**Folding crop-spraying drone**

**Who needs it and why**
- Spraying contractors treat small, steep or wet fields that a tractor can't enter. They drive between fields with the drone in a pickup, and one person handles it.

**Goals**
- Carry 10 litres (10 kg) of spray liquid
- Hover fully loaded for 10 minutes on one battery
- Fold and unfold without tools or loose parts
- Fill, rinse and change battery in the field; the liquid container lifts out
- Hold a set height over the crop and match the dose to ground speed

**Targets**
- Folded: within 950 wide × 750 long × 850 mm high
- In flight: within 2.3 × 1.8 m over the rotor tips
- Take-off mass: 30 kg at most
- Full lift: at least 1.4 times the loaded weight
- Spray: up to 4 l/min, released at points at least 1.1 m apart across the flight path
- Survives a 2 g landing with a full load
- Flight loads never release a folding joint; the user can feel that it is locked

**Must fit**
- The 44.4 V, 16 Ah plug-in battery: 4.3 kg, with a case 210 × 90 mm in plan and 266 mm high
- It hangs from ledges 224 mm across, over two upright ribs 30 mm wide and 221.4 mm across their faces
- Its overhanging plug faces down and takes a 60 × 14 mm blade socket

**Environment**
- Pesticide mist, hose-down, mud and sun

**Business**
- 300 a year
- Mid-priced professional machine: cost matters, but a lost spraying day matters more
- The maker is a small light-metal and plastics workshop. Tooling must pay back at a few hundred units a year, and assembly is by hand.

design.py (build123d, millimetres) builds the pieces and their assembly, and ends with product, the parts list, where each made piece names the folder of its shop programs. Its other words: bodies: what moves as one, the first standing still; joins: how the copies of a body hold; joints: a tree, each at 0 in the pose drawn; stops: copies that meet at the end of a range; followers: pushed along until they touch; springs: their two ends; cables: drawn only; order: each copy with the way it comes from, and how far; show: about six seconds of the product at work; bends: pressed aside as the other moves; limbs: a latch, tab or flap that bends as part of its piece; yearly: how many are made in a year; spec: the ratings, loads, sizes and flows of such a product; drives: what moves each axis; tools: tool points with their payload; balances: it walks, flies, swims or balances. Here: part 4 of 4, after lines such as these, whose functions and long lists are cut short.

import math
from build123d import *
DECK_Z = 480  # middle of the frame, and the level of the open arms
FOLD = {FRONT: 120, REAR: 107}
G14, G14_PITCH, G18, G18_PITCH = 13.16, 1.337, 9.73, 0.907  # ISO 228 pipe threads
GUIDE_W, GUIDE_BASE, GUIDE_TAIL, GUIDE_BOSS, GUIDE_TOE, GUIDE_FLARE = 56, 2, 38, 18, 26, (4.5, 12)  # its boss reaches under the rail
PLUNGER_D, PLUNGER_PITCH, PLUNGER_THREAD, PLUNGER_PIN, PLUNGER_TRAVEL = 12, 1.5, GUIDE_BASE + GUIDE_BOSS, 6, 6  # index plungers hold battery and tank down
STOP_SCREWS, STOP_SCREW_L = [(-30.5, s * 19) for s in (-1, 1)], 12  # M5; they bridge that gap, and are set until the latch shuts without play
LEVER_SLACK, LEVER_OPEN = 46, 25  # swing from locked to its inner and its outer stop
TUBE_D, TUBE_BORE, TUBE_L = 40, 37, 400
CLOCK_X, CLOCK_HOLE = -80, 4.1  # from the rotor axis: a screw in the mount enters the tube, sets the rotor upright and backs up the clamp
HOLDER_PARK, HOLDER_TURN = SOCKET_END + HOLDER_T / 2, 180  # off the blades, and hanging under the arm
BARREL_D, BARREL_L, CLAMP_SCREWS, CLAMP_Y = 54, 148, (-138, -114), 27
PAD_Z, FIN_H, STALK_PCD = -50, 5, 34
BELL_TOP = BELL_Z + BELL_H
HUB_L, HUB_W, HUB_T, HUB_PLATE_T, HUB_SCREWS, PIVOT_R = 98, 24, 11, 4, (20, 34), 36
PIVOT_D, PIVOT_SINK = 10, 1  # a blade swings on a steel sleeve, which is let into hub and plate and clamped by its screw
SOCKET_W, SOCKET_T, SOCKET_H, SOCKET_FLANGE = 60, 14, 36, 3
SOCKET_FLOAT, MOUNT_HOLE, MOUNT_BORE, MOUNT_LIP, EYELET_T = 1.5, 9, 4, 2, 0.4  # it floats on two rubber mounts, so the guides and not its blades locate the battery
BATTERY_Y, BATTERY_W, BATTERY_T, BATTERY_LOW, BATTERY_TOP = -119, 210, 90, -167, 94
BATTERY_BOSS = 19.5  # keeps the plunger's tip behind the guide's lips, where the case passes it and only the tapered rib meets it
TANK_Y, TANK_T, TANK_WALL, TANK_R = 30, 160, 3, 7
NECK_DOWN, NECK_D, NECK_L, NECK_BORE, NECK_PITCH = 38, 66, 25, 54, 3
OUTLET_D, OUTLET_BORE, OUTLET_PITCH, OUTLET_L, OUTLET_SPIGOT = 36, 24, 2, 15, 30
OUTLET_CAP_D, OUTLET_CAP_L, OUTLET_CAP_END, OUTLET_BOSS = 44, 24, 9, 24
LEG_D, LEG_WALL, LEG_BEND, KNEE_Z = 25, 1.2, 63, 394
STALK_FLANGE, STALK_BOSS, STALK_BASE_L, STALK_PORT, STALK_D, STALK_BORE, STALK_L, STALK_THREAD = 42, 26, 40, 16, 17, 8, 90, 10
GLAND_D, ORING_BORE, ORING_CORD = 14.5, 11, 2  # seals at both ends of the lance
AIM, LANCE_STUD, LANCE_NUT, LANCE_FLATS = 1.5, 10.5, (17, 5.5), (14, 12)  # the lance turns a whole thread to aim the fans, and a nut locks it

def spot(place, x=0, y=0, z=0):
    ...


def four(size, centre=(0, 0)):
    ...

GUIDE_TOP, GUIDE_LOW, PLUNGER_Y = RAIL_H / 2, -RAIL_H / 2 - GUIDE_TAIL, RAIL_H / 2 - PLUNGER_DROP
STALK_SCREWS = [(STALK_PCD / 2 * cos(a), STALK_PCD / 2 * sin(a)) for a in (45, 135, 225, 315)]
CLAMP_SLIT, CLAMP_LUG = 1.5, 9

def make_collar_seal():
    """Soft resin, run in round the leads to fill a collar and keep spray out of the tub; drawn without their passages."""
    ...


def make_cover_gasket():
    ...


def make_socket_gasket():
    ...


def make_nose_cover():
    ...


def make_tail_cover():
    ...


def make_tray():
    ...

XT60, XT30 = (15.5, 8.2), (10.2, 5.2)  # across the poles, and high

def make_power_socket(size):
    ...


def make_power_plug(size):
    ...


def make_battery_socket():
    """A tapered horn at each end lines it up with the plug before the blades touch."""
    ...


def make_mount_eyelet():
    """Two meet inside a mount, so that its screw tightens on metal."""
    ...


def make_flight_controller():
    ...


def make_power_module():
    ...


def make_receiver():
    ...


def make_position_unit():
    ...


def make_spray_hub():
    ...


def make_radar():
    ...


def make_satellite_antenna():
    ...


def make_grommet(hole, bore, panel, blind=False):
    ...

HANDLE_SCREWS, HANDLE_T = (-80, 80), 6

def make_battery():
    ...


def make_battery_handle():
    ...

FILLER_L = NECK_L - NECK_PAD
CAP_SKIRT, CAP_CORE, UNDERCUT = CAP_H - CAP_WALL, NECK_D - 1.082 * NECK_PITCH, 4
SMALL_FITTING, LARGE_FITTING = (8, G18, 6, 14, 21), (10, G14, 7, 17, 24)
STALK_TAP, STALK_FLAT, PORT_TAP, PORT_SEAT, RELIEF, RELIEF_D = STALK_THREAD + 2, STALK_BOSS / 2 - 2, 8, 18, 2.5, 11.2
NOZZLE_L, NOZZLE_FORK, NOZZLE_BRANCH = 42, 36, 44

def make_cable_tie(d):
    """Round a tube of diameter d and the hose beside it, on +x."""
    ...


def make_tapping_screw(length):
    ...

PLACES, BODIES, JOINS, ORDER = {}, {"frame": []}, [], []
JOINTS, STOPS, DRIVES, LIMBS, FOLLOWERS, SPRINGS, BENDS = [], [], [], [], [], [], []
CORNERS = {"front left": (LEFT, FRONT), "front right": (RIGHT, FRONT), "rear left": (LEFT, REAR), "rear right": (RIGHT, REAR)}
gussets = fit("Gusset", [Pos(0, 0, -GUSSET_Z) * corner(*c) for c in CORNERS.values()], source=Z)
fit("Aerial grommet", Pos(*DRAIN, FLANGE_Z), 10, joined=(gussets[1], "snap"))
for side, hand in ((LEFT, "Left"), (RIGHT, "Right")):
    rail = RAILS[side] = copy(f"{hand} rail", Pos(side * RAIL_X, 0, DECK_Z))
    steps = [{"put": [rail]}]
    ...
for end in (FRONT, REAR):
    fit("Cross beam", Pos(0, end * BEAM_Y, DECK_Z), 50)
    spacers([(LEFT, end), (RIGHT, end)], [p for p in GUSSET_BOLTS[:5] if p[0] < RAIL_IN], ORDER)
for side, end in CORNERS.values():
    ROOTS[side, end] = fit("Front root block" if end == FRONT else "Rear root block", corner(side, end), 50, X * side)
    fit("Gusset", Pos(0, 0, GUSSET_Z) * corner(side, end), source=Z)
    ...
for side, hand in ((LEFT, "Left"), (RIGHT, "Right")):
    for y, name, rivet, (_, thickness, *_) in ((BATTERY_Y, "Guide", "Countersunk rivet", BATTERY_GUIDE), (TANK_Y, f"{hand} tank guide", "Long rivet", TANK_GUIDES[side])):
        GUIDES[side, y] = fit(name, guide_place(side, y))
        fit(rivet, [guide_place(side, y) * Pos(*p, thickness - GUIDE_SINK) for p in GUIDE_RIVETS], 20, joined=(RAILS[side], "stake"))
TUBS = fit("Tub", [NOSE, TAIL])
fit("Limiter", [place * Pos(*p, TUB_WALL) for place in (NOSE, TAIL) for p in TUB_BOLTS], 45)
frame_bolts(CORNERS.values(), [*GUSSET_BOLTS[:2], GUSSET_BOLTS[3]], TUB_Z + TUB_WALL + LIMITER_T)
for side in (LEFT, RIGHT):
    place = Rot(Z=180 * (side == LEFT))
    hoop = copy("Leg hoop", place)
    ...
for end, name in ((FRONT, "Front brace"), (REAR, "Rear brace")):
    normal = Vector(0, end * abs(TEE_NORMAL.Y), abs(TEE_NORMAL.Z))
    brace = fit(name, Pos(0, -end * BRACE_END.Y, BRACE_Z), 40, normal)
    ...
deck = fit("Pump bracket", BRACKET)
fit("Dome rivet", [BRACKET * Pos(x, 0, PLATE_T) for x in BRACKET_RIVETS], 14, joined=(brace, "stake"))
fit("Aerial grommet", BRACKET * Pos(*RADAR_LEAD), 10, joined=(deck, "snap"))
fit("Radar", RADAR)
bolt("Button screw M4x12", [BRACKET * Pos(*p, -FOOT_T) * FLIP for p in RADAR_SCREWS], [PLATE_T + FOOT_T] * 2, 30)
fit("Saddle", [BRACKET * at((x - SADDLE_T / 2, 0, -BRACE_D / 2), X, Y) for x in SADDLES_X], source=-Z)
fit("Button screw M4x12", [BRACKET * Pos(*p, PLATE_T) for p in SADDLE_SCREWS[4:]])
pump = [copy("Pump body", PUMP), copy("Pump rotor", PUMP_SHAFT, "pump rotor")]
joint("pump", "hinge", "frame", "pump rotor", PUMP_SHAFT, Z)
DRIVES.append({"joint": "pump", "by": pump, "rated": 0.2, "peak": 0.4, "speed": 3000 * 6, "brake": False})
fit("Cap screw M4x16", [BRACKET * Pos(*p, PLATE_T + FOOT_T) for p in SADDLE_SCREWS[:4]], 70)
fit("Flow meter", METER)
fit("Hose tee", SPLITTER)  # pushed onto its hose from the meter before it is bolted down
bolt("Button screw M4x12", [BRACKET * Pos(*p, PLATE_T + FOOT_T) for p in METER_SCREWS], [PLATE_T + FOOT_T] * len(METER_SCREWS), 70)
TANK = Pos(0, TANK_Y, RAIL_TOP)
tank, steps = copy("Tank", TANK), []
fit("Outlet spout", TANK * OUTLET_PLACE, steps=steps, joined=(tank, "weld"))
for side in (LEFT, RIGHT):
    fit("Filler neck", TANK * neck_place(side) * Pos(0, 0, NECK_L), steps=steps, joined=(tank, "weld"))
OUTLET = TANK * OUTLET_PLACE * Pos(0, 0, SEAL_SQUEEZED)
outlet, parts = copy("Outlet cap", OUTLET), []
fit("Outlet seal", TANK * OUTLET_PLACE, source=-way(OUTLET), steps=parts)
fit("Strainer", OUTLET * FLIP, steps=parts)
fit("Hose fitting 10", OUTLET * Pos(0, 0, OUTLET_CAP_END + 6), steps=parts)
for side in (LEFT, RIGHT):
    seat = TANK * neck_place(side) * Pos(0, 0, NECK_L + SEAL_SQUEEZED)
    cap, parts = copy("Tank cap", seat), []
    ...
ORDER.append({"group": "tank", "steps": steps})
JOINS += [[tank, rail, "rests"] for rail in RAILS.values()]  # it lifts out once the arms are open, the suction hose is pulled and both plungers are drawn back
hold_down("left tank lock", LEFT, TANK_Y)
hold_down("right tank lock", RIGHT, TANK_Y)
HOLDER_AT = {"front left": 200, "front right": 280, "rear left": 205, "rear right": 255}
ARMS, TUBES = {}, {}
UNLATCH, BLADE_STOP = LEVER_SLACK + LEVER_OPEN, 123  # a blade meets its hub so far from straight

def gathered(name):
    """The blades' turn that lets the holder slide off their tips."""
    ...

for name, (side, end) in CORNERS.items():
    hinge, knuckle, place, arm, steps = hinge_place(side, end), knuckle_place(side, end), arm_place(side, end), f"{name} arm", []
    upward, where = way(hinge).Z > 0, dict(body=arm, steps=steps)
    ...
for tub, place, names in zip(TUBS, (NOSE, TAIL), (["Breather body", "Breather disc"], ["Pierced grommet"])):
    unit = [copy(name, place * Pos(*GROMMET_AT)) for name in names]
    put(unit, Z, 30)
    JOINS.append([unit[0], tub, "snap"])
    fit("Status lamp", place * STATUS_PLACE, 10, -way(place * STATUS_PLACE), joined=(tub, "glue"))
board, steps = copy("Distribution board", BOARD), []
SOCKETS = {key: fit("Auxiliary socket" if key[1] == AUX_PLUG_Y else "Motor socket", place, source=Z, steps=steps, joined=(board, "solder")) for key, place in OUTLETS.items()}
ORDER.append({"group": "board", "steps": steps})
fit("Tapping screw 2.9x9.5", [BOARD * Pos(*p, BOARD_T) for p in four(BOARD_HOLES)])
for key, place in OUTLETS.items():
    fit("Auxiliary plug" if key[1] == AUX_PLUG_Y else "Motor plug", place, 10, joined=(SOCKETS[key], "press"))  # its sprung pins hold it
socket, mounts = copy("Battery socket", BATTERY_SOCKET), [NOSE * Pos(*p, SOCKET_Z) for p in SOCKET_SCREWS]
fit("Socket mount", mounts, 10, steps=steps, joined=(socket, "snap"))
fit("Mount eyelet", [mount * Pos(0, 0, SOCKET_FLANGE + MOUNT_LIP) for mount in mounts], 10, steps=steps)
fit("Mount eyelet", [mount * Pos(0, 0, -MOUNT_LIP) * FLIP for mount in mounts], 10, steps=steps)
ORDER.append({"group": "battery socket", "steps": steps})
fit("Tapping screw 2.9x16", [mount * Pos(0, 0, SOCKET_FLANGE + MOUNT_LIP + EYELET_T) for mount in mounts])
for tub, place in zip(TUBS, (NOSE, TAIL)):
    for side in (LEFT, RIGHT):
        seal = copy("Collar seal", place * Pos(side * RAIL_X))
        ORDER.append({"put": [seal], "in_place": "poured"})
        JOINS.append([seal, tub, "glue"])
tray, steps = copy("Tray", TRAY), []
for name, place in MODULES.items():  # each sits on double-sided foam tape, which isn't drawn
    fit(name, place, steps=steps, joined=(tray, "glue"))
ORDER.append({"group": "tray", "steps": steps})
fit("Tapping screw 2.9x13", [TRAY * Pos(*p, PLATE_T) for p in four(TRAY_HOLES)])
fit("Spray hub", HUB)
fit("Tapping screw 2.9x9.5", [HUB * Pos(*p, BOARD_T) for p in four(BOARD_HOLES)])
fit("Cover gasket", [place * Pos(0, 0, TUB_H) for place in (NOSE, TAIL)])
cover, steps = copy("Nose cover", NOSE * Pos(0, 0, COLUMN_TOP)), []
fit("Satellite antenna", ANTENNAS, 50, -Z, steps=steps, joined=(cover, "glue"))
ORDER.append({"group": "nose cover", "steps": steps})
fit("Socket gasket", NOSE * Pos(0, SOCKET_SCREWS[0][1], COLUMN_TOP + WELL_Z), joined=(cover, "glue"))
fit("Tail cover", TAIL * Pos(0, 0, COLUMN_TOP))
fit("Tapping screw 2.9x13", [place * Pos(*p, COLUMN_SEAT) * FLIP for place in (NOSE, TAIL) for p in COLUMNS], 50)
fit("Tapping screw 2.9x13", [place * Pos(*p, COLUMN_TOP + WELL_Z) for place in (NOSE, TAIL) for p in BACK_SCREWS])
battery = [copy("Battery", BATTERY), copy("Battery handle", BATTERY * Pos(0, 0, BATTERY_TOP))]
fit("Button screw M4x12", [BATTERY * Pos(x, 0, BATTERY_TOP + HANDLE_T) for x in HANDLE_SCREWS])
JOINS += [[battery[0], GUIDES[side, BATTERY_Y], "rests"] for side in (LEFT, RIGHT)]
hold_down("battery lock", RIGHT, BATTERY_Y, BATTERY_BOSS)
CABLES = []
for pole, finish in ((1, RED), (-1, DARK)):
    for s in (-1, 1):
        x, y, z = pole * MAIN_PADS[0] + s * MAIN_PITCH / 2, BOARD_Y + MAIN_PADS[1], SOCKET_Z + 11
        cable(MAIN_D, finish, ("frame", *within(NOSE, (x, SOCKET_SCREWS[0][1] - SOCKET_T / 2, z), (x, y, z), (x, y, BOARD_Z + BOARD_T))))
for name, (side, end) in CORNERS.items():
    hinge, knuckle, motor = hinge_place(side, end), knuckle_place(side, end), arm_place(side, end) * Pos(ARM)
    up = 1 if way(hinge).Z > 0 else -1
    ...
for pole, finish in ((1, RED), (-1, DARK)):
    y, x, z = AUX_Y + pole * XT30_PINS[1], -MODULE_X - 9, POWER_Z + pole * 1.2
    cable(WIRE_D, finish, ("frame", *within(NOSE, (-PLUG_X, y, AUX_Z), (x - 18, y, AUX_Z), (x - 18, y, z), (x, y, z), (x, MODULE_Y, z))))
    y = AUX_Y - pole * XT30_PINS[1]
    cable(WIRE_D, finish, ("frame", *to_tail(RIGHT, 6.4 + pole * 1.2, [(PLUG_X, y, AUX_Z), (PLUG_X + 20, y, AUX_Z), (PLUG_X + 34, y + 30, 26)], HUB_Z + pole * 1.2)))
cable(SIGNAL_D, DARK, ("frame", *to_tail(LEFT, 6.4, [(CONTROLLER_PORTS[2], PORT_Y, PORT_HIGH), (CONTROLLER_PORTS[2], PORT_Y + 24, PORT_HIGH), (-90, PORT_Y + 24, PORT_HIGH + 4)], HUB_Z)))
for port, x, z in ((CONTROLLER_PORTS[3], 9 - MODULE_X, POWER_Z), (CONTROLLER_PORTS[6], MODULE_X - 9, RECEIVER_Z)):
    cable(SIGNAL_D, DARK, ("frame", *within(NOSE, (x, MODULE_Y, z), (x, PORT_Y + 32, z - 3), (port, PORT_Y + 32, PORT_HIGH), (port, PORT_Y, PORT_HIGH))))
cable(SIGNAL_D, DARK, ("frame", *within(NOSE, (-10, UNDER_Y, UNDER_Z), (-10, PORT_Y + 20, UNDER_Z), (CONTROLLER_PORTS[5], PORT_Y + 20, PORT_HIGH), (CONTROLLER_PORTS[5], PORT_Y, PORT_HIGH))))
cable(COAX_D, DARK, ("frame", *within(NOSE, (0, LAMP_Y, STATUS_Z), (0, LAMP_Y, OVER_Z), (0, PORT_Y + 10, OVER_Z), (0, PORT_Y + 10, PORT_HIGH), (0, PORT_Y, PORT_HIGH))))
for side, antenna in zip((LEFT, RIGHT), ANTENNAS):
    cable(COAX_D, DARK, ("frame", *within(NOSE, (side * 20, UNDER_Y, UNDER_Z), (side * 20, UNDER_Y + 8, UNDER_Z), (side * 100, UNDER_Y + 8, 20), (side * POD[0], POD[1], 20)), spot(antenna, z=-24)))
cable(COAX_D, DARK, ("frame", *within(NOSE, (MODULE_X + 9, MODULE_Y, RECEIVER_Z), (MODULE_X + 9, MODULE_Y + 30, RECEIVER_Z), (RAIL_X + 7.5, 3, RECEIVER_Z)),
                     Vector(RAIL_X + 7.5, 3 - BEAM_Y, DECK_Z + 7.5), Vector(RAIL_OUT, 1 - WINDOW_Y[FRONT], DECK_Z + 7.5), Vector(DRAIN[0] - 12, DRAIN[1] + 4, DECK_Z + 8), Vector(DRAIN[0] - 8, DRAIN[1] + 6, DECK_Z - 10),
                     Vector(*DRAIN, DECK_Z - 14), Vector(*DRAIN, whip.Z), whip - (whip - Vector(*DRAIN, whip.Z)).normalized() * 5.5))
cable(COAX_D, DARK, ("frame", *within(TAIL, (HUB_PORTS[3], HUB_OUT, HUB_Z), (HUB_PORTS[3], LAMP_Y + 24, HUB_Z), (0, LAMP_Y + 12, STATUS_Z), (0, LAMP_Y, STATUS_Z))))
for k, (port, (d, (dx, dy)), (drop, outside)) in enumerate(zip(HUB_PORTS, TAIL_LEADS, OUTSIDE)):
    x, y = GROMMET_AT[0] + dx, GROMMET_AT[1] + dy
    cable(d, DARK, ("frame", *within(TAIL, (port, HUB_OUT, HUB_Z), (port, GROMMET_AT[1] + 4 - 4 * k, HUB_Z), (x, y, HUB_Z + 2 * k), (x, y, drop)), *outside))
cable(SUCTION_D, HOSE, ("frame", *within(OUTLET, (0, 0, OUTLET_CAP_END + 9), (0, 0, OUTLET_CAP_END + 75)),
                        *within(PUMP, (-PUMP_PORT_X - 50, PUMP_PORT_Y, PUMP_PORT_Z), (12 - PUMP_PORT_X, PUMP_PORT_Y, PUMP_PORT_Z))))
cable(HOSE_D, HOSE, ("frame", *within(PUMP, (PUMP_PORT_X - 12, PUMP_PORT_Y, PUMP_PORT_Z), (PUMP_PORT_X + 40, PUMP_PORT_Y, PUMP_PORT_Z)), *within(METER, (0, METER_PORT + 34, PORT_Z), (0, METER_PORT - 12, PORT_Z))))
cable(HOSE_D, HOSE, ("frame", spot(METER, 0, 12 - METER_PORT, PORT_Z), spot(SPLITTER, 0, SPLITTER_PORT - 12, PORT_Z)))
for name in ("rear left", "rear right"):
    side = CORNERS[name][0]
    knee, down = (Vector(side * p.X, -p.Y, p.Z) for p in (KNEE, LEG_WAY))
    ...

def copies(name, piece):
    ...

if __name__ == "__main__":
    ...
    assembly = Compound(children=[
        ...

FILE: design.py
        *copies("Motor socket", make_power_socket(XT60)),  # Motor socket
        *copies("Auxiliary socket", make_power_socket(XT30)),  # Auxiliary socket
        *copies("Tapping screw 2.9x9.5", make_tapping_screw(9.5)),  # Tapping screw 2.9x9.5
        *copies("Motor plug", make_power_plug(XT60)),  # Motor plug
        *copies("Auxiliary plug", make_power_plug(XT30)),  # Auxiliary plug
        *copies("Battery socket", make_battery_socket()),  # Battery socket
        *copies("Tapping screw 2.9x13", make_tapping_screw(13)),  # Tapping screw 2.9x13
        *copies("Socket mount", make_grommet(MOUNT_HOLE, MOUNT_BORE, SOCKET_FLANGE)),  # Socket mount
        *copies("Mount eyelet", make_mount_eyelet()),  # Mount eyelet
        *copies("Tapping screw 2.9x16", make_tapping_screw(16)),  # Tapping screw 2.9x16
        *copies("Collar seal", make_collar_seal()),  # Collar seal
        *copies("Tray", make_tray()),  # Tray
        *copies("Flight controller", make_flight_controller()),  # Flight controller
        *copies("Power module", make_power_module()),  # Power module
        *copies("Receiver", make_receiver()),  # Receiver
        *copies("Position unit", make_position_unit()),  # Position unit
        *copies("Spray hub", make_spray_hub()),  # Spray hub
        *copies("Radar", make_radar()),  # Radar
        *copies("Cover gasket", make_cover_gasket()),  # Cover gasket
        *copies("Nose cover", make_nose_cover()),  # Nose cover
        *copies("Satellite antenna", make_satellite_antenna()),  # Satellite antenna
        *copies("Socket gasket", make_socket_gasket()),  # Socket gasket
        *copies("Tail cover", make_tail_cover()),  # Tail cover
        *copies("Battery", make_battery()),  # Battery
        *copies("Battery handle", make_battery_handle()),  # Battery handle
        *copies("Leg tie", make_cable_tie(LEG_D)),  # Leg tie
        *copies("Arm tie", make_cable_tie(TUBE_D)),  # Arm tie
    ])

BLACK, SLATE = "#17181a anodised", "#3a3c40 anodised"
NYLON, GREY, WHITE = "#1b1c1e plastic", "#b4bac1 plastic", "#f1f0ec plastic"
ALUMINIUM, PROFILE, SHEET, SPRING_STEEL = "aluminium 6061-T6", "aluminium 6063-T6", "aluminium 5052-H32", "stainless spring steel 301"
PLUNGER_UNIT = "index plunger M12x1.5, pin 6, travel 6, with rest position"
# The rotor unit is cooled by its propeller's wash, and its ratings hold only with the propeller on: 1000 W gives 2.5 N m at 3300 rpm, and a loaded hover takes 2.2.
# At full throttle the propeller holds it to 4000 rpm, where four lift 1.65 times the loaded craft.
ROTOR_UNIT = "rotor unit 8120 100 KV for 40 mm tube: brushless motor 44 V, 1000 W continuous, 2400 W peak, 80 A controller, mount and lamp"
PUMP_UNIT = "diaphragm pump with brushless motor 44 V 60 W, 5 l/min"
BREATHER_UNIT = "snap-in breather vent for a 16 mm hole, 2.5 mm panel, with a water-repellent porous disc, 5 l/min of air at 1 kPa"
BATTERY_UNIT = "plug-in lithium battery 12S 44.4 V 16 Ah with protection board, thermistor, fuse and switch"


def made(name, material, finish, **more):
    return {name: {"folder": name.lower().replace(" ", "_"), "material": material, "finish": finish, **more}}


def bought(name, sold_as, material, finish, grams, **more):
    return {name: {"bought": sold_as, "material": material, "finish": finish, "grams": grams, **more}}


def thread(male, d, pitch, start, end):
    return {"male": male, "d": d, "pitch": pitch, "from": start, "to": end}


def standard(name):
    family = {"Cap screw": "ISO4762", "Button screw": "ISO7380", "Tapping screw": "TAPPING", "Lock nut": "ISO10511",
              "Washer": "ISO7089", "Nylon washer": "NYLON"}
    kind, _, size = name.rpartition(" ")
    return {name: {"bought": f"{family[kind]} {size}", **({} if kind == "Nylon washer" else {"material": "stainless steel 304", "finish": "stainless steel"})}} if kind in family else {}


def fitting(name, size, sold_as, pitch, grams):
    return bought(name, sold_as, "brass", "nickel", grams, threads=[thread(True, size[1], pitch, [0, 0, 0], [0, 0, -size[2]])])


PIECES = [
    made("Left rail", PROFILE, BLACK), made("Right rail", PROFILE, BLACK), made("Cross beam", PROFILE, BLACK), made("Gusset", ALUMINIUM, BLACK),
    made("Front root block", ALUMINIUM, BLACK), made("Rear root block", ALUMINIUM, BLACK), made("Saddle", ALUMINIUM, BLACK),
    *[made(name, "acetal (POM)", NYLON, threads=[thread(False, PLUNGER_D, PLUNGER_PITCH, [0, PLUNGER_Y, -boss_h], [0, PLUNGER_Y, GUIDE_BASE])])
      for name, boss_h in (("Guide", BATTERY_BOSS), ("Left tank guide", GUIDE_BOSS), ("Right tank guide", GUIDE_BOSS))],
    made("Latch spring", SPRING_STEEL, "stainless steel"), made("Safety catch", SPRING_STEEL, "stainless steel", flexible=True),
    made("Clevis", ALUMINIUM, SLATE), made("Knuckle", ALUMINIUM, SLATE), made("Latch lever", ALUMINIUM, BLACK), made("Hinge pin", "stainless steel 420", "stainless steel"),
    made("Spacer", ALUMINIUM, "aluminium"), made("Limiter", ALUMINIUM, "aluminium"), made("Socket gasket", "foam", "black foam"),
    made("Front arm rest", "acetal (POM)", NYLON), made("Rear arm rest", "acetal (POM)", NYLON), made("Blade holder", "foam", "#1d1e20 foam"),
    made("Tub", "PA6-GF30", NYLON), made("Nose cover", "ASA", GREY), made("Tail cover", "ASA", GREY), made("Cover gasket", "foam", "black foam"),
    made("Tray", SHEET, BLACK), made("Distribution board", "FR4", "black plastic"),
    made("Tank", "HDPE", WHITE), made("Filler neck", "HDPE", WHITE, threads=[thread(True, NECK_D, NECK_PITCH, [0, 0, 0], [0, 0, -FILLER_L])]),
    made("Outlet spout", "HDPE", WHITE, threads=[thread(True, OUTLET_D, OUTLET_PITCH, [0, 0, 0], [0, 0, -OUTLET_L])]),
    made("Tank cap", "PP", NYLON, threads=[thread(False, NECK_D, NECK_PITCH, [0, 0, -UNDERCUT], [0, 0, -CAP_SKIRT])]),
    made("Cap seal", "rubber FKM", "black rubber"), made("Outlet seal", "rubber FKM", "black rubber"),
    made("Outlet cap", "acetal (POM)", NYLON, threads=[thread(False, OUTLET_D, OUTLET_PITCH, [0, 0, -UNDERCUT], [0, 0, OUTLET_CAP_END - OUTLET_CAP_L])]),
    made("Leg hoop", ALUMINIUM, BLACK), made("Leg socket", ALUMINIUM, BLACK), made("Front brace", PROFILE, BLACK), made("Rear brace", PROFILE, BLACK),
    made("Left tee half", "PA6-GF30", NYLON), made("Right tee half", "PA6-GF30", NYLON), made("Pump bracket", SHEET, BLACK),
    made("Stalk base", ALUMINIUM, BLACK, threads=[thread(False, G14, G14_PITCH, [0, 0, RELIEF - STALK_BASE_L], [0, 0, STALK_TAP - STALK_BASE_L])]),
    made("Lance", ALUMINIUM, BLACK, threads=[thread(True, G14, G14_PITCH, [0, 0, a], [0, 0, b])
                                             for a, b in ((RELIEF, STALK_THREAD), (-AIM, RELIEF - LANCE_STUD), (-STALK_L - RELIEF, -STALK_L - STALK_THREAD))]),
    bought("Lance nut", "lock nut G1/4, hexagon 17, 5.5 thick", "aluminium", BLACK, 2, threads=[thread(False, G14, G14_PITCH, [0, 0, 0], [0, 0, LANCE_NUT[1]])]),
    bought("Plunger body", PLUNGER_UNIT, "zinc steel", "zinc steel", 16, threads=[thread(True, PLUNGER_D, PLUNGER_PITCH, [0, 0, -1], [0, 0, -PLUNGER_THREAD])]),
    bought("Plunger pin", PLUNGER_UNIT, "steel pin, blackened, with a pa6 knob", "black", 16),
    bought("Latch stud", "slotted spring pin ISO 8752 4 x 16, heavy duty, stainless", SPRING_STEEL, "stainless steel", 0.93),
    bought("Arm tube", "carbon fibre tube 40 x 37 x 400, cut and drilled", "carbon fibre", "#202124 plastic", 112),
    bought("Hinge bush", "flanged composite bush 8 x 10 x 7.5, flange 15", "mild steel strip with sintered bronze and PTFE lining", "tin-plated steel", 2.33),
    bought("Lead bush", "long split snap bush for a 20 mm hole, 22 mm wall, nylon", "PA66", NYLON, 1.5, flexible=True),
    bought("Window bush", "split snap bush for a 22 mm hole, 1.5 mm panel, nylon", "PA66", NYLON, 0.4, flexible=True),
    bought("Window liner", "self-adhesive edging strip 9 x 0.8, nylon, cut to 73", "PA66", NYLON, 0.6, flexible=True),
    bought("Countersunk rivet", "blind rivet 4 x 12, countersunk, aluminium, grip 6.5 to 8.5", "aluminium AlMg3.5", "aluminium", 0.9, set=True),
    bought("Long rivet", "blind rivet 4 x 16, countersunk, aluminium, grip 10.5 to 12.5", "aluminium AlMg3.5", "aluminium", 1.1, set=True),
    bought("Dome rivet", "blind rivet 4 x 8, dome, aluminium, grip 3 to 5", "aluminium AlMg3.5", "aluminium", 0.7, set=True),
    bought("Vent valve", "duckbill valve for a 6 mm hole, 2.5 mm panel", "rubber FKM", "black rubber", 0.3),
    {"Lance seal": {"bought": f"ORING {ORING_BORE}x{ORING_CORD}", "material": "rubber FKM", "finish": "black rubber"}},
    {"Stop screw": {"bought": f"ISO4026 M5x{STOP_SCREW_L}", "material": "stainless steel 304", "finish": "stainless steel"}},
    bought("Disc spring", "disc spring DIN 2093 C, 20 x 10.2 x 0.5, 254 N, stainless", SPRING_STEEL, "stainless steel", 0.91, flexible=True),
    bought("Rail plug", "tube end plug for tube 40 x 30 x 1-2.5", "LDPE", NYLON, 7.1),
    *[bought(f"Skid sleeve {k}", "EVA foam landing-gear sleeve 24 x 38 x 110", "foam", "#151516 foam", 9) for k in "AB"],
    bought("Motor mount", ROTOR_UNIT, "aluminium", BLACK, 250, threads=[
        *[thread(False, 4, 0.7, [x, s * CLAMP_Y, -CLAMP_SLIT / 2], [x, s * CLAMP_Y, -CLAMP_LUG]) for x in CLAMP_SCREWS for s in (-1, 1)],
        *[thread(False, 3, 0.5, [*p, PAD_Z], [*p, PAD_Z + 9]) for p in STALK_SCREWS], thread(False, 4, 0.7, [CLOCK_X, 0, BARREL_D / 2], [CLOCK_X, 0, TUBE_D / 2])]),
    bought("Motor controller", ROTOR_UNIT, "FR4", "dark green plastic", 60), bought("Motor stator", ROTOR_UNIT, "electrical steel", "steel", 215),
    bought("Motor winding", ROTOR_UNIT, "copper", "copper", 125), bought("Motor bearing", ROTOR_UNIT, "bearing steel", "steel", 10),
    bought("Motor magnets", ROTOR_UNIT, "neodymium", "nickel", 80),
    bought("Motor bell", ROTOR_UNIT, "aluminium", "#232427 anodised", 150, threads=[thread(False, 3, 0.5, [*p, BELL_TOP], [*p, BELL_TOP - 6]) for p in four(HUB_SCREWS)]),
    bought("Lamp bezel", ROTOR_UNIT, "PC", "#77726a plastic", 8), bought("Lamp lens", ROTOR_UNIT, "PC", "#f2604a plastic", 5),
    bought("Propeller hub", "hub of 30 x 9 folding propeller", "aluminium", BLACK, 42, threads=[thread(False, 6, 1, [s * PIVOT_R, 0, HUB_T - PIVOT_SINK], [s * PIVOT_R, 0, 0]) for s in (-1, 1)]),
    bought("Hub plate", "top plate of 30 x 9 folding propeller", "aluminium", BLACK, 20),
    bought("Pivot sleeve", "pivot sleeve of 30 x 9 folding propeller, hardened and ground", "stainless steel 420", "stainless steel", 5.7),
    *[bought(f"{hand} blade", f"folding propeller blade 30 x 9 {hand}", "carbon-filled nylon", "#b9bbc1 plastic", 64) for hand in ("CW", "CCW")],
    bought("Battery", BATTERY_UNIT, "PC-ABS", "#979da6 plastic", 4270, threads=[thread(False, 4, 0.7, [x, 0, BATTERY_TOP], [x, 0, BATTERY_TOP - 9]) for x in HANDLE_SCREWS]),
    bought("Battery handle", BATTERY_UNIT, "PA6", "#3b3d42 plastic", 30),
    bought("Battery socket", "blade socket for plug-in battery, 12 blades, 300 A, anti-spark", "PA6-GF30 V0", NYLON, 55),
    bought("Socket mount", "anti-vibration grommet for a 9 mm hole, 3 mm panel, 30 Shore A", "silicone", "black rubber", 0.6),
    bought("Mount eyelet", "flanged eyelet 4 x 3.5, flange 11, for an anti-vibration grommet", "brass", "brass", 0.45),
    bought("Collar seal", "two-part polyurethane cable-sealing resin, thixotropic and re-enterable", "resin", "black plastic", 1.5),
    bought("Motor socket", "XT60PW-F board socket 60 A", "PA6", "yellow plastic", 4), bought("Motor plug", "XT60 plug 60 A", "PA6", "yellow plastic", 4),
    bought("Auxiliary socket", "XT30PW-F board socket 15 A", "PA6", "yellow plastic", 2), bought("Auxiliary plug", "XT30 plug 15 A", "PA6", "yellow plastic", 1),
    bought("Flight controller", "agricultural flight controller 5 V 3 W with inertial units and barometer", "aluminium", BLACK, 87),
    bought("Power module", "power module 50 V to 5 V 5 A, with voltage sensing", "aluminium", BLACK, 41),
    bought("Receiver", "radio receiver 2.4 GHz 5 V 1 W", "aluminium", SLATE, 25),
    bought("Position unit", "dual-antenna RTK satellite receiver for position and heading, 5 V 2 W", "aluminium", BLACK, 45),
    bought("Spray hub", "CAN hub 50 V with fused pump outlet and 12 V 2 A converter", "aluminium", BLACK, 60),
    bought("Radar", "terrain radar 24 GHz 12 V 2 W, IP67", "PC", NYLON, 55), bought("Satellite antenna", "helical satellite antenna 18 x 24", "PC", NYLON, 10),
    bought("Whip antenna", "whip antenna 2.4 GHz with a steel mounting lug", "TPU", NYLON, 18), {"Status lamp": {"bought": "LED 5", "finish": "#6d6f6c plastic"}},
    bought("Pierced grommet", "rubber grommet, blind, for a 16 mm hole, 2.5 mm panel, pierced for three leads", "rubber EPDM", "black rubber", 1.6),
    bought("Aerial grommet", "rubber grommet for a 6 mm hole, 6 x 4, 2.3 mm panel", "rubber EPDM", "black rubber", 0.25),
    bought("Breather body", BREATHER_UNIT, "rubber EPDM", "black rubber", 1.2), bought("Breather disc", BREATHER_UNIT, "HDPE", NYLON, 0.1),
    bought("Pump body", PUMP_UNIT, "PA6-GF30", NYLON, 300), bought("Pump rotor", PUMP_UNIT, "steel", "steel", 90),
    bought("Flow meter", "paddle flow meter 12 V, 0.3 to 6 l/min, 8 mm push-in", "acetal", NYLON, 35), bought("Hose tee", "push-in tee 8 mm with mounting eye", "PBT", NYLON, 12),
    fitting("Hose fitting 8", SMALL_FITTING, "push-in fitting G1/8, 8 mm tube, straight, 10 bar", G18_PITCH, 16),
    fitting("Hose fitting 10", LARGE_FITTING, "push-in stop fitting G1/4, 10 mm tube, straight, 10 bar, shuts when the tube is pulled", G14_PITCH, 27),
    bought("Strainer", "suction strainer G1/4, 50 mesh", "PP", "blue plastic", 5, threads=[thread(True, G14, G14_PITCH, [0, 0, 0], [0, 0, -6])]),
    bought("Nozzle head", "Y double spray nozzle G1/4 with anti-drip valve and flat-fan tips", "PP", NYLON, 42, threads=[thread(False, G14, G14_PITCH, [0, 0, -RELIEF], [0, 0, -STALK_TAP])]),
    *[bought(f"{kind} tie", f"cable tie 3.6 x {length}", "PA66", NYLON, 0.8, flexible=True) for kind, length in (("Arm", 200), ("Leg", 140))],
    *[standard(name) for name in PLACES],
    {"Cap screw M6x25": {"bought": "ISO4762 M6x25", "material": "alloy steel 42CrMo4", "finish": "zinc steel"}}]  # class 12.9, zinc flake: a blade pulls with 2 kN

product = {
    "name": "Cross-folding agricultural spraying drone, 10 litres",
    "yearly": 300,
    "pieces": {name: entry for piece in PIECES for name, entry in piece.items()},
    "bodies": BODIES, "joins": JOINS, "joints": JOINTS, "stops": STOPS, "limbs": LIMBS, "followers": FOLLOWERS, "springs": SPRINGS, "bends": BENDS, "drives": DRIVES, "cables": CABLES, "order": ORDER,
    "tools": [{"on": "Tank-1", "at": [0, TANK_Y, DECK_Z], "payload_kg": 10}],
    "balances": True,
    "show": [
        {"move": {f"{name} latch": UNLATCH for name in CORNERS}, "seconds": 0.4},
        {"move": {f"{name} arm": FOLD[end] for name, (_, end) in CORNERS.items()}, "seconds": 1.5},
        {"move": {blade: angle for name in CORNERS for blade, angle in gathered(name).items()}, "seconds": 0.1},
        {"move": {**{f"{name} latch": LEVER_SLACK for name in CORNERS}, **{f"{name} holder.slide": HOLDER_AT[name] - HOLDER_PARK for name in CORNERS}}, "seconds": 0.6},
        {"move": {f"{name} holder.turn": HOLDER_TURN for name in CORNERS}, "seconds": 0.4},
        {"move": {blade: angle for spread in ARMS.values() for blade, angle in spread.items()}, "seconds": 0.8},
        {"move": {**{f"{name} rotor": 1800 for name in CORNERS}, "pump": 1800}, "seconds": 2.6, "steady": True}],
    "spec": {"grams": 17200, "volts": 44.4, "watts": 3300, "run_hours": 0.17,  # the mass is an estimate, with an empty tank; power and time are those of a loaded hover
             "loads": [{"on": "Tank-1", "newtons": 200, "way": [0, 0, -1]}],  # a full tank, landing at 2 g
             "flows": [{"of": "water", "bar": 0.05, "in": spot(TANK, z=-200), "out": spot(OUTLET, z=OUTLET_CAP_END + 28), "bore": 7},
                       *[{"of": "water", "bar": 5, "in": spot(pad, -STALK_FLAT - 18, 0, -STALK_PORT), "out": spot(pad * Pos(0, 0, 6 - STALK_BASE_L - STALK_L - NOZZLE_L) * Rot(X=NOZZLE_FORK), z=-NOZZLE_BRANCH), "bore": 2}
                         for pad in PLACES["Stalk base"]]]},
}
